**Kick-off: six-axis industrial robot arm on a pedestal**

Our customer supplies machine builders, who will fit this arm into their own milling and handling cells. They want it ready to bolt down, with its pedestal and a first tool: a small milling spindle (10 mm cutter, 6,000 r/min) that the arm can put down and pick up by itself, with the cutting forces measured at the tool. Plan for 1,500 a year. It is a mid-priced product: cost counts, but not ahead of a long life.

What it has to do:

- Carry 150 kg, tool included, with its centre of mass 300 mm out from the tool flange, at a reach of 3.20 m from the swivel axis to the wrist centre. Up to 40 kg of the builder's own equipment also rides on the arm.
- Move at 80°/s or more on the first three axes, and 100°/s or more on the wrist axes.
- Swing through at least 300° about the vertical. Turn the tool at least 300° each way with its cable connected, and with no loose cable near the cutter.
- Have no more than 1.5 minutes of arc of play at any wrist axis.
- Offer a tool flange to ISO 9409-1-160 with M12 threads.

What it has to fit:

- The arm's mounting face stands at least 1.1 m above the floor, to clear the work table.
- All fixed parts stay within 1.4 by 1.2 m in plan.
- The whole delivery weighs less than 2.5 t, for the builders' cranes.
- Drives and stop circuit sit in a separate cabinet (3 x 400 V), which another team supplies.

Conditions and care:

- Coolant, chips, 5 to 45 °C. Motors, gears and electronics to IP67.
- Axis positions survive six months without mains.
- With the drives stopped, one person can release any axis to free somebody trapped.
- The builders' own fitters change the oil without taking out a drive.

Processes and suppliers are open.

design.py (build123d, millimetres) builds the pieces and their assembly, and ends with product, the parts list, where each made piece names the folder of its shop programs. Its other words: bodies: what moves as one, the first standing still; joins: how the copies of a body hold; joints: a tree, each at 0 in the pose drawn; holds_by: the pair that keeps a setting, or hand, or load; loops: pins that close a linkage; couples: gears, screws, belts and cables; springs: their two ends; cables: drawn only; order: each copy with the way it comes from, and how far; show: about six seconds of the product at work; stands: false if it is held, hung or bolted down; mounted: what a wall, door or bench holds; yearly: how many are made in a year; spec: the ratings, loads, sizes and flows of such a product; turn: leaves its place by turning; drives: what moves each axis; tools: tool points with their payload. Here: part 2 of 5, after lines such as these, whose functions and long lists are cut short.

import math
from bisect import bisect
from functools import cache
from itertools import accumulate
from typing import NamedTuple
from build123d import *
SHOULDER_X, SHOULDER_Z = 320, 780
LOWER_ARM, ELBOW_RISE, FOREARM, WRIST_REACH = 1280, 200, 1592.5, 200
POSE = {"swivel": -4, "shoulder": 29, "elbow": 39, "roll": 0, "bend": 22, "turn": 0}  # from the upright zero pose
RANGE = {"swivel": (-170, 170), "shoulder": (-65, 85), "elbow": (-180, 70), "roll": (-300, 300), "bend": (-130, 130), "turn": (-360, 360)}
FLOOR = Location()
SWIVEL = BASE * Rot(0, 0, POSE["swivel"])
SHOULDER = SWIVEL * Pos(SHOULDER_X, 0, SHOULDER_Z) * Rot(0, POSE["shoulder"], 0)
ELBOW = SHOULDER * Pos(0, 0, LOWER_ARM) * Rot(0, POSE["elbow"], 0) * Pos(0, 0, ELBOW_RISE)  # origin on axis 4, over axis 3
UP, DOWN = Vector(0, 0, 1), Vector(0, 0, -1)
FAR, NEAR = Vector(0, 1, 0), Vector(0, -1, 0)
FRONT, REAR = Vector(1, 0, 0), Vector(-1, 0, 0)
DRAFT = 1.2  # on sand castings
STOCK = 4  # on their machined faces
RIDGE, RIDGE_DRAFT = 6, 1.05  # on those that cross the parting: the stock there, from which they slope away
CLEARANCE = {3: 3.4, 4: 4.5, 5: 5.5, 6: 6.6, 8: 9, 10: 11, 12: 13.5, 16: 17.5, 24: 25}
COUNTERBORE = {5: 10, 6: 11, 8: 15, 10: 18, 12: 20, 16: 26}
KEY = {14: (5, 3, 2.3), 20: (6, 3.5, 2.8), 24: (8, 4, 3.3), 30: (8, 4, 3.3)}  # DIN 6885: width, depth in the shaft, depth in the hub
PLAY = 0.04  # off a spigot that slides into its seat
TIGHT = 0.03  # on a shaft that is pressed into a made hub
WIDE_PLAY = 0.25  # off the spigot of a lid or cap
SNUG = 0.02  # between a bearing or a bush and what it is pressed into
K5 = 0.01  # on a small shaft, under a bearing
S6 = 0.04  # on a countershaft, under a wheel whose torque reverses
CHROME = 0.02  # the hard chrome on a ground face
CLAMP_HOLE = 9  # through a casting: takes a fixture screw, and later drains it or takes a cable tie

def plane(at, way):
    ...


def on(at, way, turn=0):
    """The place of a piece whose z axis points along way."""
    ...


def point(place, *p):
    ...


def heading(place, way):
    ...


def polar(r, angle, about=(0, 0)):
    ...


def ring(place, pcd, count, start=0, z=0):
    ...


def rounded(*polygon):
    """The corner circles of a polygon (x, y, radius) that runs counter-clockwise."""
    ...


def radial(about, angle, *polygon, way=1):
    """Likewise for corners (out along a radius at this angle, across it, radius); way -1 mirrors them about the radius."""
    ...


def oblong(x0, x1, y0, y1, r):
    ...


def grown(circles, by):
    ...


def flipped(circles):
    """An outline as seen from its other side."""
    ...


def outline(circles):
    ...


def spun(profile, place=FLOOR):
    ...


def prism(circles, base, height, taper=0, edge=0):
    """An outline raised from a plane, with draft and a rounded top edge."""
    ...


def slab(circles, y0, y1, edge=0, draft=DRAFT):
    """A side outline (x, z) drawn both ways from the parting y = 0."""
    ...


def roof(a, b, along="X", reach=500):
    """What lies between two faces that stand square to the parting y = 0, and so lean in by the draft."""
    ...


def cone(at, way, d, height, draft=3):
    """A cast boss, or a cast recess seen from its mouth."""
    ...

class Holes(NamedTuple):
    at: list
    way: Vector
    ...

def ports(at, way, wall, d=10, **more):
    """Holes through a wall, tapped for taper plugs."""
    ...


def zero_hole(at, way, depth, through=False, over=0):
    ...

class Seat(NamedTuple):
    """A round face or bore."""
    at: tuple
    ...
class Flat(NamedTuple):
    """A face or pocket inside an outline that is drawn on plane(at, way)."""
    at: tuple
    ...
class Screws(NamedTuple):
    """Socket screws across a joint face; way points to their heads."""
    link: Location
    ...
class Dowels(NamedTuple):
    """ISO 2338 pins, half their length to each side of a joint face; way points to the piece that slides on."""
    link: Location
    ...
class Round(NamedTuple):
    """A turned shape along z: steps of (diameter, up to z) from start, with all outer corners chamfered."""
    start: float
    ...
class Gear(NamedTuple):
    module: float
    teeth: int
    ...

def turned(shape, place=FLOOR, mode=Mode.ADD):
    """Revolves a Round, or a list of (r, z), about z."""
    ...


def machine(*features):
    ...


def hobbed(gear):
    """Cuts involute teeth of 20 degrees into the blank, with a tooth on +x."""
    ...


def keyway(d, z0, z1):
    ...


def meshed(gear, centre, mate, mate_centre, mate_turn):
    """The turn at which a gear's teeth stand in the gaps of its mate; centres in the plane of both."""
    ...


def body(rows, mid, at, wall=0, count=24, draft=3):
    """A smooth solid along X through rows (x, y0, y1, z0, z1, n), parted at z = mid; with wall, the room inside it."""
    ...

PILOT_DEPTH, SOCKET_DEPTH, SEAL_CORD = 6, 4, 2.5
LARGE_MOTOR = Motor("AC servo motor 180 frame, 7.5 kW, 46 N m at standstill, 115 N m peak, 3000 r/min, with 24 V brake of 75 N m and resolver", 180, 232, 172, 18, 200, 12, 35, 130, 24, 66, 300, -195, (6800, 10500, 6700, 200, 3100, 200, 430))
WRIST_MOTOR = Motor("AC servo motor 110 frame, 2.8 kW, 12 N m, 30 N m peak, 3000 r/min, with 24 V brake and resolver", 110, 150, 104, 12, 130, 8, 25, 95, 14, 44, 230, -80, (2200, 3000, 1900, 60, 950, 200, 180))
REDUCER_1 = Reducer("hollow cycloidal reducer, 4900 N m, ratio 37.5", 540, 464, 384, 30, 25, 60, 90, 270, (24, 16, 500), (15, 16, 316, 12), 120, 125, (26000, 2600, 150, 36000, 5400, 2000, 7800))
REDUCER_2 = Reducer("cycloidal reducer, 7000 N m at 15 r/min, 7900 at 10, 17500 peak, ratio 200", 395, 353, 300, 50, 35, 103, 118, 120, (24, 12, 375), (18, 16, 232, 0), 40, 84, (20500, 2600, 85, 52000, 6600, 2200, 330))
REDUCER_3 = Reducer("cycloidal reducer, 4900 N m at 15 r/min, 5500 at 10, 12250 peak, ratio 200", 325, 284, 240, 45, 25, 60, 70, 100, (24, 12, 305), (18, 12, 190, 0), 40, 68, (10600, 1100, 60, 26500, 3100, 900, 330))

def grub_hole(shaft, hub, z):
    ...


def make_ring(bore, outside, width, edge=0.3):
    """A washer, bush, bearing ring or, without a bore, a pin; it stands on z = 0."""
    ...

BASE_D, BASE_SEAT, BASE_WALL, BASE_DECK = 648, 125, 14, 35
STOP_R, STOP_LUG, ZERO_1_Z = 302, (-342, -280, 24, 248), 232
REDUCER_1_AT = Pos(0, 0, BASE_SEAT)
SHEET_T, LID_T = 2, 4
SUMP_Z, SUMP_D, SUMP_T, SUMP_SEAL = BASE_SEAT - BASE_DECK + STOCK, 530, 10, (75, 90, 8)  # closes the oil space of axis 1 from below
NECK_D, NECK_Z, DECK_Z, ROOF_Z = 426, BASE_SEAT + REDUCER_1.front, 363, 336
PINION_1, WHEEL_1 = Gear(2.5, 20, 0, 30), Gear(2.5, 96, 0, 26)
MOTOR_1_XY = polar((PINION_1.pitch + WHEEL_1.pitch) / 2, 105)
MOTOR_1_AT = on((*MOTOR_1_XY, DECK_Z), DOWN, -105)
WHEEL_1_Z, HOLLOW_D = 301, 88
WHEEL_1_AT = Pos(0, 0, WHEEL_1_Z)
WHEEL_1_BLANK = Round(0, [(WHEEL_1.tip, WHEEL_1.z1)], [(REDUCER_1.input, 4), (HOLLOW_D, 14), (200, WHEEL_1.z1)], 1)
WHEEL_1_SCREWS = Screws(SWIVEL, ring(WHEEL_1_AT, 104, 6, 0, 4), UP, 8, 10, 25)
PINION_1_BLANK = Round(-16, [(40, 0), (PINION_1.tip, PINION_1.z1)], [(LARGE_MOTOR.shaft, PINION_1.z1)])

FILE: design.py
ROTOR_1_AT = Pos(*MOTOR_1_XY, DECK_Z) * Rot(0, 0, meshed(PINION_1, MOTOR_1_XY, WHEEL_1, (0, 0), 0)) * Rot(180, 0, 0)
PINION_1_AT = ROTOR_1_AT * Pos(0, 0, LARGE_MOTOR.nose - PINION_1.z1)
CABLE_TUBE_D, CABLE_TUBE_Z, TUBE_CORE = SUMP_SEAL[0], SUMP_Z - SUMP_T - 2, 58
CABLE_TUBE = Round(CABLE_TUBE_Z - DECK_Z, [(CABLE_TUBE_D - PLAY - 2 * CHROME, 0), (95, 5)], [(66, 5)], 1)
CABLE_TUBE_AT = Pos(0, 0, DECK_Z)
CABLE_TUBE_SCREWS = Screws(SWIVEL, ring(CABLE_TUBE_AT, 85, 4, 45), UP, 5, 5, 16)


def make_centre_sleeve():
    """The hollow input of reducer 1."""
    top = WHEEL_1_Z + 4 - BASE_SEAT
    with BuildPart() as sleeve:
        turned(Round(-REDUCER_1.back, [(REDUCER_1.input - PLAY, top)], [(HOLLOW_D, top)], 1))
        machine(WHEEL_1_SCREWS.tapped().within(REDUCER_1_AT))
    return sleeve.part


def make_wheel_1():
    with BuildPart() as wheel:
        turned(WHEEL_1_BLANK)
        hobbed(WHEEL_1)
        machine(WHEEL_1_SCREWS.clear().within(WHEEL_1_AT))
    return wheel.part


def make_keyed_gear(gear, blank, shaft, *holes):
    with BuildPart() as wheel:
        turned(blank)
        hobbed(gear)
        keyway(shaft, blank.start, blank.end)
        machine(*holes)
    return wheel.part


def hub_hole(blank):
    """For the set screw in a motor pinion's hub."""
    return grub_hole(blank.inside[0][0], blank.outside[0][0], blank.start / 2)


def make_pinion_1():
    return make_keyed_gear(PINION_1, PINION_1_BLANK, LARGE_MOTOR.shaft, hub_hole(PINION_1_BLANK))


def make_cable_tube():
    with BuildPart() as tube:
        turned(CABLE_TUBE)
        machine(CABLE_TUBE_SCREWS.clear().within(CABLE_TUBE_AT))
    return tube.part


# ------------------------------------------------------------------ swivel frame
AXIS_2 = (SHOULDER_X, SHOULDER_Z)
ARM_FACE = -170  # y of the lower arm's two joint faces
TRUNNION, BALANCER_Y = (-349, 638), -195
REDUCER_2_Y, MOTOR_2_Y = ARM_FACE + REDUCER_2.front, 30
REDUCER_2_AT = on((SHOULDER_X, REDUCER_2_Y, SHOULDER_Z), NEAR)
MOTOR_2_AT = on((SHOULDER_X, MOTOR_2_Y, SHOULDER_Z), NEAR, 180)
WALL_Y, RING_R = (-82, 44), 216
WALL_OUTLINE = [(112, 345, 22), (190, 345, 22), (308, 408, 28), (*AXIS_2, RING_R), (112, 832, 22)]
WALL_POCKETS = [rounded((112, 376, 12), (205, 376, 20), (306, 410, 14), (306, 560, 12), (236, 574, 14), (112, 574, 12)),
                rounded((112, 594, 10), (194, 594, 8), (112, 704, 8)), rounded((326, 412, 6), (440, 590, 8), (326, 556, 10))]
DECK_SIDE = rounded((-245, 318, 12), (200, 318, 20), (232, 358, 20), (345, 380, 10), (345, 412, 10), (205, 366, 60), (130, 361, 60), (-245, 361, 12))
DECK_PLAN = [(0, 0, 226), (-172, -376, 14), (-50, -376, 14), (310, -62, 24), (310, 0, 25), (250, 110, 30), (-38, 140, 110)]
STUB_TOP = [(-248, 562, 12), (-376, 562, 10), (-329, 452, 14)]
NEAR_STUB = rounded((-190, 322, 12), (-50, 322, 12), (-120, 450, 30), (-190, 460, 20), *STUB_TOP)
FAR_STUB = rounded((-205, 324, 12), (108, 324, 8), (108, 640, 6), (93, 640, 6), (88, 450, 60), (62, 410, 20), (60, 367, 4), (-140, 367, 50), *STUB_TOP)
NEAR_STUB_Y, FAR_STUB_Y = (-386, -362), (-24, 6)
# The deck thickens toward the near stub, which twists it with the balancer's pull: y and side outline of the haunch's two ends
HAUNCH = [(y, rounded((-240, 330, 4), (-34, 330, 4), (-34, 350, 4), (knee, top, 30), (-240, top, 4))) for y, knee, top in ((NEAR_STUB_Y[0], -106, 386), (-70, -48, 357))]
CRADLE_T, BUSH = 30, (50, 56, 22)
EYE_BEARING, BEARING_LIP = (40, 62, 28), 3  # GE40, at the eye and both trunnions; its inner ring stands out of the outer one by the lip
CRADLE_OUTLINE = [(0, 0, 56), (28, -172, 12), (136, -172, 12)]
CRADLE_POINTS = [(22, -98), (62, -98), (40, -162), (67, -162), (94, -162), (121, -162)]
CRADLE_SCREWS = [Screws(SWIVEL, [(TRUNNION[0] + x, y, TRUNNION[1] + z) for x, z in CRADLE_POINTS], way, 12, 17, 35, CRADLE_T - 17) for y, way in ((NEAR_STUB_Y[0], NEAR), (FAR_STUB_Y[1], FAR))]
CRADLE_AT = [on((TRUNNION[0], s.at[0][1], TRUNNION[1]), s.way) for s in CRADLE_SCREWS]
CRADLE_CLAMPS = Holes([(x, -130, CRADLE_T) for x in (36, 84)], UP, CLAMP_HOLE, CRADLE_T, through=True)
CRADLE_DOWELS = [Dowels(SWIVEL, [(TRUNNION[0] + x, s.at[0][1], TRUNNION[1] - 130) for x in (16, 104)], s.way, 12, 24) for s in CRADLE_SCREWS]
OUTER_RING = EYE_BEARING[2] - 2 * BEARING_LIP
CRADLE_CUTS = {"bearing seat": Seat((0, 0, 0), DOWN, EYE_BEARING[1] - SNUG, OUTER_RING, lead=1), "relief for the inner ring": Seat((0, 0, OUTER_RING), DOWN, EYE_BEARING[1] - 6, BEARING_LIP + 1.5)}
BOARD_BOX, BOX_Y, BOX_RIM = (94, 316, 378, 570), 150, 19  # recess for the boards
BOX_MIDDLE = ((BOARD_BOX[0] + BOARD_BOX[1]) / 2, (BOARD_BOX[2] + BOARD_BOX[3]) / 2)
BOX_RIM_AT, BOX_GASKET_T = on((BOX_MIDDLE[0], BOX_Y, BOX_MIDDLE[1]), FAR, 180), 3
BOX_GASKET_FREE, LIMITER_D = 5, 9  # the gasket is of foam, which the thin cover squeezes all round; its screws pull down on steel limiters in the gasket's holes
BOX_COVER_AT = BOX_RIM_AT * Pos(0, 0, BOX_GASKET_T)
BOX_COVER_OUTLINE, BOX_COVER_T, BOX_FLOOR = oblong(-107, 107, -92, 92, 16), 3, 14
GUARD_T = 8  # a plate in whose holes the release buttons lie sunk
BOX_COVER_SCREWS, GUARD_SCREWS = (Screws(SWIVEL, [point(BOX_RIM_AT, x, y) for x in (-98, 98)], FAR, 6, BOX_GASKET_T + BOX_COVER_T + more, length) for y, more, length in ((-83, 0, 16), (83, GUARD_T, 25)))
BOX_HOLES = BOX_COVER_SCREWS._replace(at=BOX_COVER_SCREWS.at + GUARD_SCREWS.at, length=17)
BOX_INLETS = Holes([(BOARD_BOX[0] + 1, 62, z) for z in (440, 490)], REAR, 25, BOX_RIM + 4, through=True, over=2)
GROMMET_PITCH = 6
# End stops of axes 2 and 3: a post that is cast on the lower arm meets a lug just past each end of the range. Posts and lugs bear 90 kN,
# the drive's peak with the weight, at 190 MPa; the sleeve round the post is crushed by a hard hit, and is then renewed
STOP_POST_D, DAMPER_D, DAMPER_H, DAMPER_2_R, DAMPER_3_R, OVERRUN = 52, 72, (40, 30), 266, 196, 1.5
LUG_2_Y, LUG_3_Y, LUG_WIDE, LUG_FACE = -158, -162, 50, DAMPER_D / 2 - 3  # the face leans back by 3 to where it is met


def stop_lugs(about, r, ends, long, hub):
    """The side outlines of the two lugs that meet a damper at radius r, at these two angles, and of their webs to the hub."""
    low, high, back = r - LUG_WIDE / 2, r + LUG_WIDE / 2, LUG_FACE + long
    lug = [(low, LUG_FACE, 8), (high, LUG_FACE, 8), (high - 35, back, 14), (low - 35, back, 8)]
    web = [(hub - 20, LUG_FACE - 8, 8), *lug[1:3], (hub - 55, back - 8, 8)]
    return [[radial(about, angle + way * OVERRUN, *shape, way=way) for shape in (lug, web)] for angle, way in zip(sorted(ends), (-1, 1))]


DAMPER_2_ANGLE = 102  # about axis 2, with the arm upright
LUGS_2 = stop_lugs(AXIS_2, DAMPER_2_R, [DAMPER_2_ANGLE - end for end in RANGE["shoulder"]], 80, RING_R)
ZERO_2_R = 222
SPINDLE_WAY_R = 64  # the rear lug is hollowed for the spindle that cuts the cable tube's seat
# The stop pin of axis 1 bears the drive's peak of 40 kN at 530 MPa; a hit at speed bends it, and it is renewed.
STOP_PIN_Z, STOP_PIN_D, STOP_SOCKET, STOP_BOSS_R = 325, 45, 70, 45
STOP_PIN = Round(-118, [(STOP_PIN_D - 0.15, STOP_SOCKET)], edge=1)  # the play allows for the quench
STOP_PIN_AT = Pos(STOP_R, 0, STOP_PIN_Z)
STOP_SET_SCREW = Holes([(STOP_R + STOP_BOSS_R, 0, STOP_PIN_Z + 22)], FRONT, 8, 25, "tap", True, over=2)
BATTERY_AT = on((BOX_MIDDLE[0], BOX_FLOOR, BOX_MIDDLE[1] - 28), FAR)
BATTERY_SCREWS = Screws(SWIVEL, [point(BATTERY_AT, x, 0) for x in (-45, 45)], FAR, 5, 3, 10)
STRAP_W, STRAP_IN, STRAP_HIGH, STRAP_FOOT, STRAP_R = 25, 35, 35, 22, 2  # a harness strap
STRAP_HOLES = [(s * (STRAP_IN / 2 + SHEET_T + STRAP_FOOT - 9), 0) for s in (-1, 1)]


def strap_screws(link, place):
    return Screws(link, [point(place, *p) for p in STRAP_HOLES], heading(place, UP), 6, SHEET_T, 12)


STRAP_PAD_X, STRAP_PAD_Z, RIM_PAD_R, RIM_PAD_ANGLE = 80, 590, 224, 45
FRAME_STRAPS = [on((STRAP_PAD_X + 0.3, 0, STRAP_PAD_Z), REAR),
                Pos(SHOULDER_X, 0, SHOULDER_Z) * Rot(0, 90 - RIM_PAD_ANGLE, 0) * Pos(0, 0, RIM_PAD_R) * Rot(-DRAFT, 0, 0) * Pos(0, 20, 0)]
FRAME_STRAP_SCREWS = [strap_screws(SWIVEL, at) for at in FRAME_STRAPS]

FRAME_SCREWS = REDUCER_1.through_screws(SWIVEL, REDUCER_1_AT, 130)
FRAME_DOWEL = Dowels(SWIVEL, [(*polar(177, 66), NECK_Z)], UP, 12, 24)  # beside a post of the carrier, where an anvil reaches its back between the spur gears
MOTOR_1_SCREWS, MOTOR_2_SCREWS = LARGE_MOTOR.screws(SWIVEL, MOTOR_1_AT), LARGE_MOTOR.screws(SWIVEL, MOTOR_2_AT)
REDUCER_2_SCREWS = REDUCER_2.case_screws(SWIVEL, REDUCER_2_AT, 55)
OIL_LEVEL = (0, 250, WHEEL_1_Z + 20)  # the oil stands 15 up the teeth of wheel 1 and its pinion
OIL_2_R, OIL_2_ANGLES = 145, (-90, 90, 40)  # drain, fill and level about axis 2: the level leaves air for the warm oil to swell into
FRAME_PLUGS = [ports([(-160, -50, 360)], UP, 30, over=1), ports([OIL_LEVEL], FAR, 62),
               ports([(x, MOTOR_2_Y + STOCK, z) for x, z in (polar(OIL_2_R, a, AXIS_2) for a in OIL_2_ANGLES)], FAR, 39)]  # oil: fill and level of axis 1, and the three of axis 2
FRAME_CLAMPS = [Holes([(x, y, 380) for x, y in ((-20, -300), (100, -215), (-140, -230), (190, -135))], UP, CLAMP_HOLE, 64, through=True),
                Holes([(x, -4, z) for x, z in ((146, 610), (126, 650), (358, 528), (340, 480))], NEAR, CLAMP_HOLE, 50, through=True)]
FRAME_BELOW = {"neck face": Seat((0, 0, NECK_Z), DOWN, NECK_D + 4, over=RIDGE, cored=REDUCER_1.pilot - 10), "reducer pilot": REDUCER_1.out_seat(REDUCER_1_AT, REDUCER_1.pilot - 10), "dowel slot": FRAME_DOWEL.slots((0, 0, NECK_Z)),
               "stop pin face": Seat(STOP_PIN_AT.position, DOWN, 2 * STOP_BOSS_R + 4, over=STOCK + 2), "stop pin socket": Seat(STOP_PIN_AT.position, DOWN, STOP_PIN_D, STOP_SOCKET, lead=1)}
FRAME_ABOVE = {"motor face": [Seat((*MOTOR_1_XY, DECK_Z), UP, 222, over=7), *(Seat(p, UP, 44, over=7) for p in MOTOR_1_SCREWS.at)],
               "motor pilot": LARGE_MOTOR.seat(MOTOR_1_AT), "way for the pinion": Seat((*MOTOR_1_XY, DECK_Z - PILOT_DEPTH), UP, 64, DECK_Z - ROOF_Z - 4),
               "tube seat": Seat((0, 0, DECK_Z), UP, CABLE_TUBE_D, DECK_Z - ROOF_Z + 1, cored=TUBE_CORE, lead=1)}
FRAME_CENTRE = {"tube face": Seat((0, 0, DECK_Z), UP, 96, over=7, cored=TUBE_CORE)}
FRAME_NEAR = {"reducer face": Seat(REDUCER_2_AT.position, NEAR, REDUCER_2.od + 4, over=STOCK, cored=REDUCER_2.spigot - 12),
              "reducer seat": Seat(REDUCER_2_AT.position, NEAR, REDUCER_2.spigot, REDUCER_2.back + 1, cored=REDUCER_2.spigot - 12, lead=1),
              "motor seat": LARGE_MOTOR.bore(MOTOR_2_AT, MOTOR_2_Y - REDUCER_2_Y - REDUCER_2.back - 1)}
FRAME_STUB = {"cradle face": Flat((0, NEAR_STUB_Y[0], 0), NEAR, rounded((-204, 316, 12), (-38, 316, 12), (-110, 458, 30), (-243, 568, 12), (-386, 568, 12), (-336, 444, 14)), STOCK)}
FRAME_FAR = {"motor face": Seat(MOTOR_2_AT.position, FAR, LARGE_MOTOR.corner + 4, over=STOCK), "motor seat": LARGE_MOTOR.lead_in(MOTOR_2_AT),
             "cradle face": Flat((TRUNNION[0], FAR_STUB_Y[1], TRUNNION[1]), FAR, grown(flipped(CRADLE_OUTLINE), 3), STOCK),
             "cover face": Flat(BOX_RIM_AT.position, FAR, grown(BOX_COVER_OUTLINE, 4), STOCK, band=34)}
FRAME_HOLES = [FRAME_SCREWS.tapped(), STOP_SET_SCREW,
               MOTOR_1_SCREWS.tapped(), CABLE_TUBE_SCREWS.tapped(), REDUCER_2_SCREWS.tapped(), MOTOR_2_SCREWS.tapped(),
               CRADLE_SCREWS[0].tapped(NEAR_STUB_Y[1] - NEAR_STUB_Y[0]), CRADLE_SCREWS[1].tapped(FAR_STUB_Y[1] - FAR_STUB_Y[0]),
               *(d.pressed() for d in CRADLE_DOWELS), BOX_HOLES.tapped(), BATTERY_SCREWS.tapped(), *(s.tapped() for s in FRAME_STRAP_SCREWS), BOX_INLETS, *FRAME_PLUGS,
               zero_hole((-NECK_D / 2, 0, ZERO_1_Z), REAR, 12, over=1), zero_hole((SHOULDER_X, 14, SHOULDER_Z + ZERO_2_R), FAR, 61, True)]


@cache
def frame_skin():
    x0, x1, z0, z1 = BOARD_BOX
    with BuildPart() as skin:
        add(slab(DECK_SIDE, NEAR_STUB_Y[0], 260))
        loft([on((0, y, 0), NEAR) * outline(side) for y, side in HAUNCH], ruled=True)
        extrude(Pos(0, 0, 300) * outline(DECK_PLAN), 130, dir=UP, mode=Mode.INTERSECT)
        add(Solid.make_cylinder(NECK_D / 2, 150, Plane.XY.offset(NECK_Z - 20)) & roof(NECK_Z - RIDGE, 345, "Z"))
        add(slab(WALL_OUTLINE, *WALL_Y, edge=5))
        add(slab(oblong(x0, x1, z0, z1, 20), 0, BOX_Y + STOCK))
        add(slab(oblong(222, 266, 356, z0 + 12, 8), 0, BOX_Y - 14))
        add(slab(FAR_STUB, FAR_STUB_Y[0], FAR_STUB_Y[1] + STOCK))
        add(prism(NEAR_STUB, plane((0, NEAR_STUB_Y[1], 0), NEAR), NEAR_STUB_Y[1] - NEAR_STUB_Y[0] + STOCK, 2, 3))
        add(prism([(-132, 0, 20), (0, -2, 58), (58, 0, 20), (*MOTOR_1_XY, 108)], Plane.XY.offset(340), 40) & roof(300, DECK_Z + 7, "Z"))
        add(Solid.make_cylinder(STOP_BOSS_R, 110, Plane((STOP_R, 0, STOP_PIN_Z - 20))) & roof(STOP_PIN_Z - STOCK, 410, "Z"))
        add(slab(oblong(300, 372, 960, 1014, 8), -46, 14, edge=3))  # pad for the calibration tool
        add(slab(oblong(STRAP_PAD_X, 104, STRAP_PAD_Z - 18, STRAP_PAD_Z + 18, 5), -46, 46))
        add(slab(radial(AXIS_2, RIM_PAD_ANGLE, (RING_R - 14, -46, 4), (RIM_PAD_R, -46, 4), (RIM_PAD_R, 46, 4), (RING_R - 14, 46, 4)), 0, WALL_Y[1] - 6))
        add(slab(oblong(150, 189, NECK_Z + 3, 335, 5), -120, 0, edge=3))  # rib up the neck
        add(slab(rounded((426, 556, 6), (532, 612, 5), (466, 654, 6)), WALL_Y[0] + 2, 0, edge=3))  # spur under the ring
        add(cone(OIL_LEVEL, NEAR, 28, 70, -3))
        for lug, web in LUGS_2:
            add([slab(lug, LUG_2_Y, 0, edge=3), slab(grown(web, 1), WALL_Y[0] + 4, 10)])
        add(Solid.make_cylinder(SPINDLE_WAY_R, 200, Plane.XY.offset(SHOULDER_Z - 100)), mode=Mode.SUBTRACT)
        for pocket in WALL_POCKETS:
            add(prism(flipped(pocket), plane((0, WALL_Y[0], 0), FAR), -WALL_Y[0] - 4, 2), mode=Mode.SUBTRACT)
        add(prism(oblong(x0 + BOX_RIM, x1 - BOX_RIM, z0 + BOX_RIM, z1 - BOX_RIM, 22), plane((0, BOX_Y + STOCK, 0), NEAR), BOX_Y + STOCK - BOX_FLOOR, DRAFT, 6), mode=Mode.SUBTRACT)
        seat, spigot = REDUCER_2.od / 2, REDUCER_2.spigot / 2 - STOCK
        turned([(0, 40), (seat + 6, 40), (seat + 4, STOCK), (spigot, STOCK), (spigot - 1.5, -REDUCER_2.back - 1), (0, -REDUCER_2.back - 1)], REDUCER_2_AT, Mode.SUBTRACT)
        turned([(0, -STOCK), (180, -STOCK), (182, -40), (0, -40)], MOTOR_2_AT, Mode.SUBTRACT)
    return skin.part


@cache
def frame_room():
    """The oil space round the gears of axis 1."""
    bore, wall = REDUCER_1.pilot / 2 - STOCK, NECK_D / 2 - 18
    return spun([(0, NECK_Z - 20), (bore, NECK_Z - 20), (bore, NECK_Z + 42), (wall - 12, NECK_Z + 42), (wall, NECK_Z + 54), (wall, ROOF_Z - 12), (wall - 12, ROOF_Z),
                 (TUBE_CORE / 2, ROOF_Z), (TUBE_CORE / 2, DECK_Z + 20), (0, DECK_Z + 20)])


def frame_groove():
    """Round the motor of axis 2: it keeps the ring's wall even."""
    return spun([(171, 14), (190, 14), (196, 8), (199, -12), (197, -42), (164, -42), (162, -STOCK), (165, 8)], MOTOR_2_AT)


def make_frame():
    with BuildPart() as frame:
        add(frame_skin())
        add([frame_room(), frame_groove()], mode=Mode.SUBTRACT)
        machine(FRAME_CLAMPS, FRAME_BELOW, FRAME_CENTRE, FRAME_ABOVE, FRAME_NEAR, FRAME_STUB, FRAME_FAR, FRAME_HOLES)
    return frame.part


def make_near_cradle_arm():
    with BuildPart() as arm:
        extrude(outline(CRADLE_OUTLINE), CRADLE_T, dir=UP)
        machine(CRADLE_CLAMPS, CRADLE_CUTS, *(h.within(CRADLE_AT[0]) for h in (CRADLE_SCREWS[0].clear(), CRADLE_DOWELS[0].sliding())))
    return arm.part


def make_far_cradle_arm():
    with BuildPart() as arm:
        add(make_near_cradle_arm())
        mirror(about=Plane.XZ, mode=Mode.REPLACE)
    return arm.part


def make_stop_pin():
    with BuildPart() as pin:
        turned(STOP_PIN)
    return pin.part


def make_damper(height):
    with BuildPart() as damper:  # stretched by 1 over its post, and drawn as fitted
        turned(Round(0, [(DAMPER_D, height)], [(STOP_POST_D - TIGHT, height)], 1))
    return damper.part


def make_harness_strap():
    half, outer = STRAP_IN / 2 + SHEET_T / 2, STRAP_IN / 2 + SHEET_T + STRAP_FOOT
    low, high = SHEET_T / 2, STRAP_HIGH + SHEET_T / 2
    with BuildPart() as strap:
        with BuildSketch(Plane.XZ):
            with BuildLine():
                FilletPolyline((-outer, low), (-half, low), (-half, high), (half, high), (half, low), (outer, low), radius=STRAP_R + SHEET_T / 2)
            trace(line_width=SHEET_T)
        extrude(amount=STRAP_W / 2, both=True)
        with Locations(*STRAP_HOLES):
            Cylinder(CLEARANCE[6] / 2, 4 * SHEET_T, mode=Mode.SUBTRACT)
    return strap.part


# ------------------------------------------------------------------ boards behind the frame's cover
BOARD_T, BOARD_W, SPACER = 1.6, 150, 8
MEASURE_H, BRAKE_H, MEASURE_Y, BRAKE_Y = 90, 46, -25, 47
MEASURE_HOLES, BRAKE_HOLES = ([(x, s * (high / 2 - 5)) for x in (5 - BOARD_W / 2, -inner, inner, BOARD_W / 2 - 5) for s in (-1, 1)] for high, inner in ((MEASURE_H, 21), (BRAKE_H, 28.5)))
BUTTONS, BUTTON_HOLE = [(19 * k, 4) for k in range(-3, 4)], 10  # the first enables the other six
BUTTON_CORD, BUTTON_GAP = 2, 1.6  # an O-ring is squeezed between each button's shoulder and the cover
GUARD_OUTLINE, GUARD_HOLE = oblong(-107, 107, BRAKE_Y - 12, 92, 16), 15
LABEL_SIZE, LABEL_Y = (150, 50, 1), 5  # under the guard: to prop or sling the arm before a release
MEASURE_AT = BOX_COVER_AT * Pos(0, MEASURE_Y, -SPACER) * Rot(180, 0, 0)  # parts toward the frame
BRAKE_AT = BOX_COVER_AT * Pos(0, BRAKE_Y, -SPACER - BOARD_T)  # buttons toward the cover
SPACER_XY = [(x, MEASURE_Y + y) for x, y in MEASURE_HOLES] + [(x, BRAKE_Y + y) for x, y in BRAKE_HOLES]
SPACER_HOLE = 4.2
BOARD_SCREWS = Screws(SWIVEL, [point(BOX_COVER_AT, x, y, -SPACER) for x, y in SPACER_XY], NEAR, 3, BOARD_T, 6)


def make_board(height, holes):
    with BuildPart() as board:
        with BuildSketch():
            Rectangle(BOARD_W, height)
            with Locations(*holes):
                Circle(1.6, mode=Mode.SUBTRACT)
        extrude(amount=BOARD_T)
    return board.part


def make_measurement_board():
    return make_board(MEASURE_H, MEASURE_HOLES)


def make_brake_board():
    return make_board(BRAKE_H, BRAKE_HOLES)


def make_board_cover():
    with BuildPart() as cover:
        with BuildSketch():
            add(outline(BOX_COVER_OUTLINE))
            with Locations(*((x, BRAKE_Y + y) for x, y in BUTTONS)):
                Circle(BUTTON_HOLE / 2, mode=Mode.SUBTRACT)
            with Locations(*SPACER_XY):
                Circle(SPACER_HOLE / 2, mode=Mode.SUBTRACT)
        extrude(amount=BOX_COVER_T)
        machine(BOX_HOLES.clear().within(BOX_COVER_AT))
    return cover.part


def make_button_guard():
    with BuildPart() as guard:
        with BuildSketch(Plane.XY.offset(BOX_COVER_T)):
            add(outline(GUARD_OUTLINE))
            with Locations(*((x, BRAKE_Y + y) for x, y in BUTTONS)):
                Circle(GUARD_HOLE / 2, mode=Mode.SUBTRACT)
        extrude(amount=GUARD_T)
        machine(GUARD_SCREWS.clear().within(BOX_COVER_AT))
    return guard.part


def make_release_label():
    with BuildPart() as label:
        with BuildSketch():
            RectangleRounded(*LABEL_SIZE[:2], 4)
        extrude(amount=LABEL_SIZE[2])
    return label.part


def make_box_gasket():
    with BuildPart() as gasket:  # at its free thickness, and so drawn into the rim and the cover that it presses on
        with BuildSketch(Plane.XY.offset(BOX_GASKET_T / 2)):
            add(outline(BOX_COVER_OUTLINE))
            RectangleRounded(BOARD_BOX[1] - BOARD_BOX[0] - 2 * BOX_RIM, BOARD_BOX[3] - BOARD_BOX[2] - 2 * BOX_RIM, 22, mode=Mode.SUBTRACT)
            with Locations(*((p.X, p.Y) for p in BOX_HOLES.clear().within(BOX_RIM_AT).at)):
                Circle(LIMITER_D / 2, mode=Mode.SUBTRACT)
        extrude(amount=BOX_GASKET_FREE / 2, both=True)
    return gasket.part


def make_spacer():
    with BuildPart() as spacer:  # self-clinching, blind toward the outside
        turned(Round(0, [(SPACER_HOLE, SPACER + BOX_COVER_T)], [(0, 2), (3, SPACER + BOX_COVER_T)], 0))
    return spacer.part


def make_release_button():
    with BuildPart() as button:  # stands on the brake release board
        turned(Round(-SPACER, [(15, -BUTTON_GAP), (BUTTON_HOLE - 0.1, BOX_COVER_T + 1), (7, BOX_COVER_T + 4)], edge=0.3))
    return button.part


def make_box_grommet():
    with BuildPart() as grommet:  # slit, for four cables
        turned(Round(-BOX_RIM + 3, [(BOX_INLETS.d, 0), (BOX_INLETS.d + 6, 3)]))
        with PolarLocations(GROMMET_PITCH, 4, 45):
            Cylinder(3.5, 3 * BOX_RIM, mode=Mode.SUBTRACT)
    return grommet.part


def make_battery():
    with BuildPart() as battery:  # two D cells in a plastic case with two ears
        with BuildSketch():
            RectangleRounded(104, 36, 4)
            with Locations((-45, 0), (45, 0)):
                Circle(CLEARANCE[5] / 2, mode=Mode.SUBTRACT)
        extrude(amount=3)
        with BuildSketch():
            RectangleRounded(72, 66, 4)
        extrude(amount=36)
    return battery.part


# ------------------------------------------------------------------ balancer: z along the rod, from the trunnions
CRANK_R = 230  # of the eye's pin about axis 2; it lies in line with the trunnions when the arm is upright
CRANK_ANGLE = math.degrees(math.atan2(TRUNNION[1] - SHOULDER_Z, TRUNNION[0] - SHOULDER_X))
EAR = polar(CRANK_R, CRANK_ANGLE)

def balancer_line(shoulder):
    """Length and slope from the trunnions to the eye."""
    x, z = polar(CRANK_R, CRANK_ANGLE - shoulder, (SHOULDER_X - TRUNNION[0], SHOULDER_Z - TRUNNION[1]))
    return math.hypot(x, z), math.degrees(math.atan2(z, x))


EYE_Z, BALANCER_SLOPE = balancer_line(POSE["shoulder"])
BALANCER = SWIVEL * Pos(TRUNNION[0], BALANCER_Y, TRUNNION[1]) * Rot(0, 90 - BALANCER_SLOPE, 0)
CAN_D, CAN_BORE, CAN_FLANGE_D = 330, 308, 376
CAN_REAR, CAN_FRONT, CAN_HEAD, CAN_FLANGE = -138, 350, 330, 20
CAN_BOSSES = [(NEAR, BALANCER_Y - NEAR_STUB_Y[0] - BEARING_LIP), (FAR, FAR_STUB_Y[1] - BALANCER_Y - BEARING_LIP)]  # out to each bearing's inner ring
JOURNAL, CAN_BOSS_FLOOR = EYE_BEARING[2] - 1, 16
GUIDE_D, ROD_D, LID_HIGH = 90, 50, 18
WIPER = (ROD_D, 60, 7)
GUIDE_END = CAN_FRONT + 22
GUIDE = Round(CAN_FRONT - 90, [(GUIDE_D - PLAY, CAN_FRONT), (200, GUIDE_END)],
              [(BUSH[1] - SNUG, CAN_FRONT - 90 + BUSH[2]), (ROD_D + 2, GUIDE_END - WIPER[2] - BUSH[2]), (BUSH[1] - SNUG, GUIDE_END - WIPER[2]), (WIPER[1], GUIDE_END)], 1)
GUIDE_SCREWS = Screws(BALANCER, ring(FLOOR, 160, 6, 30, CAN_FRONT), UP, 10, 11, 30, 11)
CAN_LID_SCREWS = Screws(BALANCER, ring(FLOOR, 354, 12, 15, CAN_REAR), DOWN, 10, LID_HIGH - 2, 35)
CAN_CLAMPS = ports(ring(FLOOR, 250, 6, 0, CAN_FRONT), UP, 32)  # take fixture screws, then plugs
CAN_REAR_CUTS = {"flange face": Seat((0, 0, CAN_REAR), DOWN, CAN_FLANGE_D + 4, over=STOCK, cored=CAN_BORE), "lid seat": Seat((0, 0, CAN_REAR), DOWN, CAN_BORE + 6, 6, cored=CAN_BORE, lead=1)}
CAN_FRONT_CUTS = {"head face": Seat((0, 0, CAN_FRONT), UP, CAN_D + 4, over=RIDGE, cored=GUIDE_D - 10), "guide seat": Seat((0, 0, CAN_FRONT), UP, GUIDE_D, CAN_FRONT - CAN_HEAD + 1, cored=GUIDE_D - 10, lead=1)}
CAN_JOURNALS = [{"end face": Seat(way * (out + JOURNAL), way, 70, over=STOCK), "journal": Seat(way * out, way, 96, over=JOURNAL + STOCK, island=EYE_BEARING[0] + K5)} for way, out in CAN_BOSSES]
CAN_HOLES = [CAN_LID_SCREWS.tapped(CAN_FLANGE + 2)._replace(over=RIDGE), GUIDE_SCREWS.tapped(CAN_FRONT - CAN_HEAD), Holes([(-CAN_D / 2 - 17, 0, 105)], REAR, 12, 16, "tap", over=1)]
CAN_LID_CUTS = {"spigot": Seat((0, 0, CAN_REAR), UP, CAN_FLANGE_D + 4, over=STOCK + 5, island=CAN_BORE + 6 - WIDE_PLAY)}
CAN_LID_CLAMPS = ports(ring(FLOOR, 220, 4, 45, CAN_REAR - LID_HIGH), DOWN, LID_HIGH - 2)
# The lid is screwed on under a press, and then holds the springs: off the robot the piston rests on it. A jack screw in this port
# pushes the rod out until the eye's pin goes in or comes out unloaded, with the arm upright
JACK_PORT = ports([(0, 0, CAN_REAR - LID_HIGH - 26)], DOWN, 12, 16)
CAN_LID_HOLLOW = [(150, CAN_REAR + STOCK), (148, CAN_REAR - 2), (56, CAN_REAR - 2), (48, CAN_REAR - LID_HIGH - 14), (0, CAN_REAR - LID_HIGH - 14)]
CAN_LID_SPOTS = CAN_LID_SCREWS._replace(sunk=2).clear()
EYE_R, EYE_W, EYE_NECK = 42, 40, 78
EYE_OUTLINE = [(0, 0, EYE_R), (-20, 8 - EYE_NECK, 8), (20, 8 - EYE_NECK, 8)]
EYE_AT = on((0, 0, EYE_Z), NEAR)
EYE_CUTS = {"bearing seat": Seat((0, 0, EYE_W / 2), UP, EYE_BEARING[1] - SNUG, (EYE_W + OUTER_RING) / 2, lead=1), "way for the pin": Seat((0, 0, EYE_W / 2), UP, EYE_BEARING[1] - 5, EYE_W + 0.5)}
EYE_THREAD, EYE_MOUTH = Holes([(0, -EYE_NECK, 0)], NEAR, 24, 34, "tap"), Holes([(0, -EYE_NECK, 0)], NEAR, CLEARANCE[24], 5)  # the mouth takes the run-out of the rod's thread
ROD_LENGTH, ROD_STUDS, ROD_THREADS = 472, (66, 30), (30, 26)
ROD_AT = Pos(0, 0, EYE_Z - EYE_NECK - ROD_LENGTH)
ROD = Round(-ROD_STUDS[0], [(24, 0), (ROD_D - 0.06 - 2 * CHROME, ROD_LENGTH), (24, ROD_LENGTH + ROD_STUDS[1])], edge=1.5)
SPRING_GRADE = "chrome-silicon 54SiCrV6, 1800 MPa"
# Wire, outside, active coils and hand: 80 N/mm together, 12.5 kN with the arm upright and 32 kN at the end of its range
SPRINGS = {"Outer spring": (24, 300, 4.75, "right"), "Middle spring": (21, 244, 6, "left"), "Inner spring": (17, 196, 7.75, "right")}
SEAT_STEP, PISTON_SEAT = 4, -18  # each spring stands on a step of its own, which centres it, on the piston and in the can's head
SEAT_DROPS = {name: SEAT_STEP * k for k, name in enumerate(reversed(SPRINGS))}
SPRING_BORES = [outside - 2 * wire for wire, outside, _, _ in SPRINGS.values()]
PISTON = Round(-40, [(290, PISTON_SEAT - 2 * SEAT_STEP), *((bore - 2, z) for bore, z in zip(SPRING_BORES, (PISTON_SEAT - SEAT_STEP, PISTON_SEAT, 0)))], [(CLEARANCE[24], 0)], 1)
SPRING_SEAT = ROD_AT.position.Z + PISTON_SEAT
SPRING_FREE, SPRING_FITTED = 600, CAN_HEAD - SPRING_SEAT
EAR_Y = (-256, BALANCER_Y - EYE_W / 2 - 2)
PIN_FACE = BALANCER_Y + EYE_BEARING[2] / 2
EYE_PIN_AT = on((EAR[0], EAR_Y[0], EAR[1]), FAR)
EYE_PIN = Round(0, [(56, 6), (EYE_BEARING[0] - PLAY, PIN_FACE - EAR_Y[0] - 1)], [(COUNTERBORE[12], 14), (CLEARANCE[12], PIN_FACE - EAR_Y[0] - 1)])  # its screw, drawn up to 20 N m, clamps the bearing to the ear
EAR_NOSE = BALANCER_Y - EYE_BEARING[2] / 2
EYE_WASHER = Round(0, [(46, 6)], [(CLEARANCE[12], 6)])
EYE_SCREW = Screws(SHOULDER, [(EAR[0], PIN_FACE + 6, EAR[1])], NEAR, 12, PIN_FACE + 6 - EAR_Y[0] - 14, 80, 14)


@cache
def can_skin():
    r, flange, rear, front = CAN_D / 2, CAN_FLANGE_D / 2, CAN_REAR - STOCK, CAN_FRONT + RIDGE
    with BuildPart() as skin:
        turned([(0, rear), (flange, rear), (flange, CAN_REAR + CAN_FLANGE - 2), (r + 6, CAN_REAR + CAN_FLANGE + 1), (r, CAN_REAR + CAN_FLANGE + 9), (r, front + 20), (0, front + 20)])
        add(roof(rear - 20, front, "Z"), mode=Mode.INTERSECT)
        turned([(r - 12, front + 1), (r + 1, front - 12), (r + 1, front + 1)], mode=Mode.SUBTRACT)
        for way, out in CAN_BOSSES:
            add(cone(way * 150, way, 92, out + STOCK - 150))
            add(cone(way * out, way, 60, JOURNAL + STOCK))
        add(cone((8 - r, 0, 105), REAR, 44, 25))  # lifting boss
    return skin.part


@cache
def can_room():
    r, hole = CAN_BORE / 2, GUIDE_D / 2 - STOCK
    steps = [(SPRINGS[name][1] / 2 + 1.5, CAN_HEAD - SEAT_DROPS[name] - below) for name in list(SPRINGS)[1:] for below in (SEAT_STEP, 0)]
    rim = CAN_HEAD - 2 * SEAT_STEP
    with BuildPart() as room:
        turned([(0, CAN_REAR - 20), (r, CAN_REAR - 20), (r, rim - 3), (r - 3, rim), *steps, (hole, CAN_HEAD), (hole, CAN_FRONT + 20), (0, CAN_FRONT + 20)])
        for way, out in CAN_BOSSES:  # each trunnion's boss is cored from inside
            add(cone(way * (r - 10), way, 56, out - CAN_BOSS_FLOOR - r + 10, 12))
    return room.part


def make_balancer_can():
    with BuildPart() as can:
        add(can_skin())
        add(can_room(), mode=Mode.SUBTRACT)
        machine(CAN_CLAMPS, CAN_REAR_CUTS, CAN_FRONT_CUTS, CAN_JOURNALS, CAN_HOLES)
    return can.part


@cache
def can_lid_casting():
    r, face, back = CAN_FLANGE_D / 2, CAN_REAR + STOCK, CAN_REAR - LID_HIGH
    return spun([(0, back - 26), (56, back - 26), (64, back - 20), (68, back), (r - 4, back), (r - 1, back + 3), (r, face), *CAN_LID_HOLLOW])


def make_balancer_lid():
    with BuildPart() as lid:
        add(can_lid_casting())
        machine(CAN_LID_CLAMPS, JACK_PORT, CAN_LID_CUTS, CAN_LID_SPOTS)
    return lid.part


def make_rod_guide():
    with BuildPart() as guide:
        turned(GUIDE)
        machine(GUIDE_SCREWS.clear())
    return guide.part


def make_piston_rod():
    with BuildPart() as rod:
        turned(ROD)
    return rod.part


def make_piston():
    with BuildPart() as piston:
        turned(PISTON)
    return piston.part


def make_rod_eye():
    with BuildPart() as eye:
        extrude(outline(EYE_OUTLINE), EYE_W / 2, dir=UP, both=True)
        machine(EYE_CUTS, EYE_THREAD, EYE_MOUTH)
    return eye.part


def make_spherical_ring(outer):
    bore, outside, width = EYE_BEARING
    with BuildPart() as part:
        Cylinder(outside / 2, OUTER_RING if outer else width)
        Sphere(26.5 + PLAY * outer, mode=Mode.SUBTRACT if outer else Mode.INTERSECT)
        Cylinder(bore / 2, width, mode=Mode.SUBTRACT)
    return part.part


def make_eye_pin():
    with BuildPart() as pin:
        turned(EYE_PIN)
    return pin.part


def make_eye_washer():
    with BuildPart() as washer:
        turned(EYE_WASHER)
    return washer.part


def make_spring(name):
    """The room that the coil fills at its fitted length."""
    wire, outside, _, _ = SPRINGS[name]
    return make_ring(outside - 2 * wire, outside, SPRING_FITTED, 0)


# ------------------------------------------------------------------ lower arm: z from axis 2 to axis 3
ARM_OUT, ARM_MID, ARM_WALL = -335, -250, 12
ARM_PLANE = Plane((0, 0, 0), UP, NEAR)  # along the arm, toward its back, outward
ARM_ROWS = [(0, -166, 166, 179, 329, 6), (90, -188, 150, 177, 332, 5.5), (215, -222, 120, 176, 335, 5), (340, -220, 98, 176, 337, 4.6), (600, -204, 106, 176, 337, 4.4),
            (900, -182, 121, 176, 335, 4.4), (1130, -162, 134, 177, 331, 5), (LOWER_ARM, -142, 142, 179, 325, 6)]  # along, front, back, inner, outer, fullness
HUBS = [(0, 178, 160, 335, 30), (LOWER_ARM, 152, 134, 330, 28)]  # along, radius, radius of the recess, outer face, floor
REDUCER_2_OUT = on((0, REDUCER_2_Y, 0), NEAR)
REDUCER_3_Y = ARM_FACE + REDUCER_3.front
REDUCER_3_OUT = on((0, REDUCER_3_Y, LOWER_ARM), NEAR)
SHOULDER_SCREWS = REDUCER_2.out_screws(SHOULDER, REDUCER_2_OUT, HUBS[0][4], 55)
ELBOW_SCREWS = REDUCER_3.out_screws(SHOULDER, REDUCER_3_OUT, HUBS[1][4], 50)
ARM_DOWELS = [Dowels(SHOULDER, [(-r, ARM_FACE, hub[0])], NEAR, 12, 24) for r, hub in zip((80, 63), HUBS)]  # midway between two spur gears, where an anvil reaches the carrier
DAMPER_AT = [(x, ARM_FACE, z) for x, z in (polar(DAMPER_2_R, DAMPER_2_ANGLE), (0, LOWER_ARM - DAMPER_3_R))]
ZERO_3 = (184, 305)  # radius and angle of the mastering holes about axis 3
ARM_WINDOWS, WINDOW_D = [(25, 445), (60, 730)], 96  # the harness runs inside from one to the other
# At each window a bracket holds the harness square to the arm; the upper one leads it out past the swing of the elbow's gear case
BRACKET_T, BRACKET_R, BRACKET_W, BRACKET_FOOT, BRACKET_HIGH = 8, 12, 84, 80, (76, 400)
BRACKET_AT = [Location(Plane((x, ARM_FACE, z - STRAP_HIGH / 2), UP, FAR)) for x, z in ARM_WINDOWS]
BRACKET_SCREWS = [Screws(SHOULDER, [point(at, 20 - BRACKET_FOOT, y, 0) for y in (-28, 28)], FAR, 8, BRACKET_T, 20) for at in BRACKET_AT]
ARM_STRAPS = [at * on((0, 0, high - 15), FRONT) for at, high in zip(BRACKET_AT, BRACKET_HIGH)]
ARM_STRAP_SCREWS = [strap_screws(SHOULDER, at) for at in ARM_STRAPS]
BRACKET_PADS = [point(at, 24 - BRACKET_FOOT, 0, 0) for at in BRACKET_AT]
ARM_MARKS = [(55, 285), (55, 550), (55, 1010), (125, 750), (145, 260), (-5, 200)]  # holes for the brackets of process hoses
ARM_BOSSES = [Vector(x, ARM_OUT - 6, z) for x, z in ARM_MARKS[:3]]
ARM_CLAMPS = [Holes([(x, y, z) for x, z in ARM_MARKS], way, CLAMP_HOLE, 90, through=True) for y, way in ((ARM_OUT - 7, NEAR), (ARM_FACE + STOCK, FAR))]
DISH_T, DISH_RIM, DISH_DEPTH, DISH_FLAT = 1.5, 12, 92, 40
CAP_DOME, CAP_FLAT, CAP_SPIGOT = 24, 110, 10
CAP_PANEL = rounded((-100, -18, 12), (6, -72, 12), (64, 0, 12), (2, 106, 12), (-56, 88, 12))
HUB_SEATS = (42, DISH_RIM + 3 + CAP_SPIGOT)  # depth of the bores for dish and cap
DISH_POST = HUBS[0][3] - DISH_RIM - 3 - DISH_DEPTH - DISH_T
DISH_SCREW = Screws(SHOULDER, [(0, -DISH_POST, 0)], NEAR, 6, DISH_T, 12)
CAP_R, CAP_GRUB = HUBS[1][2] - WIDE_PLAY / 2, (6, 12)
CAP_GRUBS = [Holes([Vector(0, 14 - HUBS[1][3], LOWER_ARM) + way * HUBS[1][1]], way, CAP_GRUB[0], HUBS[1][1] - HUBS[1][2] + 1, "tap", True) for way in (FRONT, UP, REAR)]  # set screws on the cap's spigot
ARM_INNER = {"joint faces": [Seat((0, ARM_FACE, hub[0]), FAR, unit.carrier + 30, over=STOCK) for hub, unit in zip(HUBS, (REDUCER_2, REDUCER_3))],
             "reducer pilots": [REDUCER_2.out_seat(REDUCER_2_OUT), REDUCER_3.out_seat(REDUCER_3_OUT)],
             "dowel slots": [slot for d, hub in zip(ARM_DOWELS, HUBS) for slot in d.slots((0, ARM_FACE, hub[0]))],
             "ends of the posts": [Seat(Vector(p) + FAR * high, FAR, STOP_POST_D + 12, over=STOCK) for p, high in zip(DAMPER_AT, DAMPER_H)],
             "stop posts": [Seat(p, FAR, 2 * STOP_POST_D, over=high, island=STOP_POST_D) for p, high in zip(DAMPER_AT, DAMPER_H)],
             "bracket faces": [Flat(p, FAR, oblong(-48, 48, -28, 28, 12), STOCK) for p in BRACKET_PADS],
             "nose of the ear": Seat((EAR[0], EAR_NOSE, EAR[1]), FAR, 2 * EYE_R, over=STOCK), "ear face": Seat((EAR[0], EAR_Y[1], EAR[1]), FAR, 2 * EYE_R + 10, over=EAR_NOSE - EAR_Y[1], island=48)}
ARM_OUTER = {"rim of the elbow hub": Seat((0, -HUBS[1][3], LOWER_ARM), NEAR, 2 * HUBS[1][2] + 8, over=2, cored=2 * HUBS[1][2] - 14),
             "screw faces": [Seat((0, ARM_FACE - hub[4], hub[0]), NEAR, unit.out_bolts[2] + 34, over=STOCK, cored=unit.out_bolts[2] - 34) for hub, unit in zip(HUBS, (REDUCER_2, REDUCER_3))],
             "cover seats": [Seat((0, -out, z), NEAR, 2 * recess, depth, cored=2 * recess - 14, lead=1) for (z, _, recess, out, _), depth in zip(HUBS, HUB_SEATS)],
             "post for the dish": Seat(DISH_SCREW.at[0], NEAR, 30, over=STOCK), "recess for the pin's head": Seat((EAR[0], EAR_Y[0], EAR[1]), NEAR, 57, 6, over=2), "pin seat": Seat((EAR[0], EAR_Y[0] + 6, EAR[1]), NEAR, EYE_BEARING[0], EAR_NOSE - EAR_Y[0] - 5, lead=0.5)}
ARM_HOLES = [SHOULDER_SCREWS.clear(), ELBOW_SCREWS.clear(), *(s.tapped(22) for s in BRACKET_SCREWS), DISH_SCREW.tapped(), *CAP_GRUBS,
             *(zero_hole((x, ARM_FACE, z), FAR, 26, True) for x, z in ((0, ZERO_2_R), polar(*ZERO_3, (0, LOWER_ARM))))]
DISH_AT = [on((0, DISH_RIM + 3 - out, z), NEAR) for z, _, _, out, _ in HUBS]


@cache
def arm_skin():
    with BuildPart() as skin:
        add(body(ARM_ROWS, -ARM_MID, ARM_PLANE))
        for (z, r, _, out, _), unit in zip(HUBS, (REDUCER_2, REDUCER_3)):
            at, inner, pad = on((0, 0, z), NEAR), -ARM_FACE + 4, unit.carrier / 2 + 12
            turned([(0, inner - 8), (pad, inner - 8), (pad + 2, inner), (r - 14, inner), (r - 4, inner + 10), (r, -ARM_MID), (r - 4, out - 5), (r - 9, out), (0, out)], at)
        ear = [(*EAR, 50), (-150, -72, 20), (-150, 62, 20)]
        add(Pos(0, ARM_MID, 0) * slab(ear, EAR_Y[0] - ARM_MID, EAR_Y[1] - 3 - ARM_MID, 3, 3).cut(Solid.make_cylinder(HUBS[0][1] - 12, 200, plane((0, -100, 0), FAR))))
        add(cone((EAR[0], EAR_Y[1] - 10, EAR[1]), FAR, 2 * EYE_R - 4, EAR_NOSE - EAR_Y[1] + 10 + STOCK))
        for (x, y, z), high in zip(DAMPER_AT, DAMPER_H):
            add([cone((x, y - 50, z), FAR, DAMPER_D + 16, 50 + STOCK), cone((x, y, z), FAR, STOP_POST_D + 10, high + STOCK)])
        for p in BRACKET_PADS:
            add(prism(oblong(-45, 45, -25, 25, 10), plane(p, FAR).offset(-17), 17 + STOCK, 3))
        x, z = polar(*ZERO_3, (0, LOWER_ARM))
        add(cone((x, ARM_FACE - 20, z), FAR, 30, 20))
        for top in ARM_BOSSES:
            add(cone(top + FAR * 15, NEAR, 44, 15, 12))
    return skin.part


@cache
def arm_room():
    with BuildPart() as room:
        add(body(ARM_ROWS, -ARM_MID, ARM_PLANE, ARM_WALL))
        for z, _, recess, _, _ in HUBS:
            add(Solid.make_cylinder(recess + 9, 300, plane((0, -100, z), NEAR)), mode=Mode.SUBTRACT)
        for x, _, z in DAMPER_AT:  # a web from wall to wall behind each stop post
            add(prism(oblong(x - 70, x + 50, z - 7, z + 7, 6), plane((0, -100, 0), NEAR), 300), mode=Mode.SUBTRACT)
        for x, z in ARM_WINDOWS:
            add(cone((x, ARM_MID + 20, z), FAR, WINDOW_D + 6, 100))
    return room.part


def hub_recesses():
    """Round the screws that hold the arm to the reducers."""
    recesses = []
    for (z, _, r, out, floor), unit in zip(HUBS, (REDUCER_2, REDUCER_3)):
        bottom, spot = floor + STOCK - ARM_FACE, unit.out_bolts[2] / 2 - 16
        middle = [(0, bottom - STOCK - 6)] if z else [(0, DISH_POST + STOCK), (11, DISH_POST + STOCK), (14, bottom - STOCK - 6)]
        profile = [*middle, (spot - 8, bottom - STOCK - 6), (spot, bottom), (r - 20, bottom), (r - 8, bottom + 12), (r - 4, out - 10), (r - 6, out + 50), (0, out + 50)]
        recesses.append(spun(profile, on((0, 0, z), NEAR)))
    return recesses


def make_lower_arm():
    with BuildPart() as arm:
        add(arm_skin())
        add([arm_room(), *hub_recesses()], mode=Mode.SUBTRACT)
        machine(ARM_CLAMPS, ARM_INNER, ARM_OUTER, ARM_HOLES)
    return arm.part


def make_bracket(k):
    """An angle, bent from plate; the strap goes on its back."""
    middle = BRACKET_T / 2
    with BuildPart() as bracket:
        with BuildSketch(Plane.XZ):
            with BuildLine():
                FilletPolyline((-BRACKET_FOOT, middle), (-middle, middle), (-middle, BRACKET_HIGH[k]), radius=BRACKET_R + middle)
            trace(line_width=BRACKET_T)
        extrude(amount=BRACKET_W / 2, both=True)
        machine(BRACKET_SCREWS[k].clear().within(BRACKET_AT[k]), ARM_STRAP_SCREWS[k].tapped(BRACKET_T).within(BRACKET_AT[k]))
    return bracket.part


DISH_R = HUBS[0][2] - WIDE_PLAY
CAP_CUTS = {"rim": Seat((0, 0, -CAP_SPIGOT), DOWN, 2 * CAP_R + 10, over=2, cored=2 * CAP_R - 24), "spigot": Seat((0, 0, DISH_RIM), DOWN, 2 * CAP_R + 30, over=DISH_RIM + CAP_SPIGOT, island=2 * CAP_R)}


def dish_body(flat, r, depth, rim):
    """A bowl with a flat middle; its rim's foot is on z = 0."""
    with BuildPart() as solid:
        with BuildSketch(Plane.XZ):
            with BuildLine():
                EllipticalCenterArc((flat, 0), r - flat, depth, start_angle=270, arc_size=90)
                Polyline((r, 0), (r, rim), (0, rim), (0, -depth), (flat, -depth))
            make_face()
        revolve(axis=Axis.Z)
    return solid.part.solid()


def make_shoulder_dish():
    with BuildPart() as dish:  # spun; it covers the hub's screws
        add(dish_body(DISH_FLAT, DISH_R, DISH_DEPTH + DISH_T, DISH_RIM))
        add(dish_body(DISH_FLAT, DISH_R - DISH_T, DISH_DEPTH, DISH_RIM), mode=Mode.SUBTRACT)
        machine(DISH_SCREW.clear().within(DISH_AT[0]))
    return dish.part


@cache
def elbow_cap_casting():
    crown, top, rim = on((0, 0, DISH_RIM), DOWN), DISH_RIM + CAP_DOME, -CAP_SPIGOT - 2
    with BuildPart() as cap:
        turned([(0, rim), (CAP_R + 2, rim), (CAP_R + 1.2, DISH_RIM - 1), (CAP_R - 1, DISH_RIM), (0, DISH_RIM)])
        add(crown * dish_body(CAP_FLAT, CAP_R - 1, CAP_DOME, 1))
        add(prism(flipped(CAP_PANEL), plane((0, 0, top), DOWN), 3, 20), mode=Mode.SUBTRACT)
        turned([(0, rim), (CAP_R - 6, rim), (CAP_R - 7, DISH_RIM + 4), (CAP_R - 12, top - 12), (CAP_FLAT, top - 7.5), (0, top - 7.5)], mode=Mode.SUBTRACT)
    return cap.part


def make_elbow_cap():
    with BuildPart() as cap:  # covers the hub's screws; three set screws hold it
        add(elbow_cap_casting())
        machine(CAP_CUTS)
    return cap.part


# ------------------------------------------------------------------ axis 4 gearing: z runs to the rear from the gear case's floor
CASE_FLOOR, CASE_FACE, CASE_FRONT, PLATE_T, CASE_END_X = -174, -250, -158, 20, -314
CASE_DEPTH = CASE_FLOOR - CASE_FACE
GEARS_4 = on((CASE_FLOOR, 0, 0), REAR)  # x along the robot's y, y downward
PINION_4A, WHEEL_4A = Gear(1.5, 20, 0, 17, 0.04), Gear(1.5, 90, 4, 18, 0.04)
PINION_4B, WHEEL_4B = Gear(2, 17, 18, 42, 0.01), Gear(2, 76, 22, 42, 0.01)
PINION_4C, WHEEL_4C = Gear(3, 17, 42, 74, 0.01), Gear(3, 85, 43, 73, 0.01)
MESH_C, MESH_B, THROW, BUSH_WALL = 23.5, -84, 0.5, 4  # the two lines of centres; the bushes' eccentricity and mean wall
SHAFT_C_XY = polar((PINION_4C.pitch + WHEEL_4C.pitch) / 2, MESH_C)
SHAFT_B_XY = polar((PINION_4B.pitch + WHEEL_4B.pitch) / 2, MESH_B, SHAFT_C_XY)
MOTOR_4_XY = polar((PINION_4A.pitch + WHEEL_4A.pitch) / 2, 47, SHAFT_B_XY)
TURN_C = meshed(PINION_4C, SHAFT_C_XY, WHEEL_4C, (0, 0), 0)
TURN_B = meshed(PINION_4B, SHAFT_B_XY, WHEEL_4B, SHAFT_C_XY, TURN_C)
SHAFT_C_AT, SHAFT_B_AT = GEARS_4 * Pos(*SHAFT_C_XY) * Rot(0, 0, TURN_C), GEARS_4 * Pos(*SHAFT_B_XY) * Rot(0, 0, TURN_B)
MOTOR_4_Z = -24
MOTOR_4_AT = GEARS_4 * Pos(*MOTOR_4_XY, MOTOR_4_Z) * Rot(0, 0, -15)
ROTOR_4_AT = GEARS_4 * Pos(*MOTOR_4_XY, MOTOR_4_Z) * Rot(0, 0, meshed(PINION_4A, MOTOR_4_XY, WHEEL_4A, SHAFT_B_XY, TURN_B))
PINION_4A_AT = ROTOR_4_AT * Pos(0, 0, WRIST_MOTOR.nose - PINION_4A.z1)
BEARING_B, BEARING_C = (15, 35, 11), (20, 47, 14)  # cylindrical roller bearings NJ202 and NJ204; the idler of axis 5 has a 6202
FRONT_TAPER, REAR_TAPER = (140, 190, 32), (120, 165, 29)  # 32928, 32924
KEY_B, KEY_C = (20, 12, 10), (30, 36, 22.5)  # shaft, length, middle
END_PLAY = 0.4  # of each countershaft between the ribs of its two bearings; it comes off the front shoulder
PINION_4A_BLANK = Round(-12, [(24, 0), (PINION_4A.tip, PINION_4A.z1)], [(WRIST_MOTOR.shaft, PINION_4A.z1)], 0.4)
WHEEL_4A_BLANK = Round(WHEEL_4A.z0, [(WHEEL_4A.tip, WHEEL_4A.z1)], [(20, WHEEL_4A.z1)])
WHEEL_4B_BLANK = Round(WHEEL_4B.z0 - 20, [(45, WHEEL_4B.z0), (WHEEL_4B.tip, WHEEL_4B.z1)], [(KEY_C[0], WHEEL_4B.z1)])
SHAFT_B = Round(END_PLAY - BEARING_B[2], [(BEARING_B[0] + K5, END_PLAY), (KEY_B[0] + S6, PINION_4B.z0), (PINION_4B.tip, PINION_4B.z1), (20, CASE_DEPTH), (BEARING_B[0] + K5, CASE_DEPTH + BEARING_B[2])])
SHAFT_C = Round(END_PLAY - BEARING_C[2], [(BEARING_C[0] + K5, END_PLAY), (KEY_C[0] + S6, PINION_4C.z0), (PINION_4C.tip, PINION_4C.z1), (25, CASE_DEPTH), (BEARING_C[0] + K5, CASE_DEPTH + BEARING_C[2])])
TUBE_REAR, SLEEVE_4 = -222, (65, 55)
SEAL_4_REAR, SEAL_4_FRONT = (SLEEVE_4[0], 80, 8), (170, 200, 15)
WHEEL_4C_WEB = (CASE_FLOOR - TUBE_REAR, CASE_FLOOR - TUBE_REAR + 25)
SHIM = (REAR_TAPER[0], 150, 1)  # chosen from a set, for the preload of the taper bearings
WHEEL_4C_BLANK = Round(SHIM[2], [(136, WHEEL_4C.z0), (WHEEL_4C.tip, WHEEL_4C.z1), (SLEEVE_4[0], CASE_DEPTH + 14)], [(REAR_TAPER[0], WHEEL_4C_WEB[0]), (SLEEVE_4[1], CASE_DEPTH + 14)], 1)
WHEEL_4C_SCREWS = Screws(ELBOW, ring(GEARS_4, 102, 16, 0, WHEEL_4C_WEB[0]), REAR, 8, 16, 30, 9)


def key_place(key):
    d, _, z = key
    return Location(Plane((d / 2 - KEY[d][1], 0, z), UP, FRONT))


def make_pinion_shaft(blank, gear, key):
    with BuildPart() as shaft:
        turned(blank)
        hobbed(gear)
        with BuildSketch(Plane(key_place(key))):
            SlotOverall(key[1], KEY[key[0]][0])
        extrude(amount=KEY[key[0]][1] + 1, mode=Mode.SUBTRACT)
    return shaft.part


def eccentric_blank(bearing):
    return Round(0, [(bearing[1] + 2 * BUSH_WALL - PLAY, bearing[2])], [(bearing[1] - 3, bearing[2])], 0.4)


def eccentric_cuts(bearing):
    _, outside, width = bearing
    return {"bearing seat": Seat((-THROW, 0, width), UP, outside - SNUG, width + 0.5, cored=outside - 4, lead=0.4),
            "hole for the pin spanner": Holes([((outside + BUSH_WALL - THROW) / 2, 0, width)], UP, 2, 3)}


def make_eccentric_bush(bearing):
    with BuildPart() as bush:
        turned(eccentric_blank(bearing))
        machine(eccentric_cuts(bearing))
    return bush.part
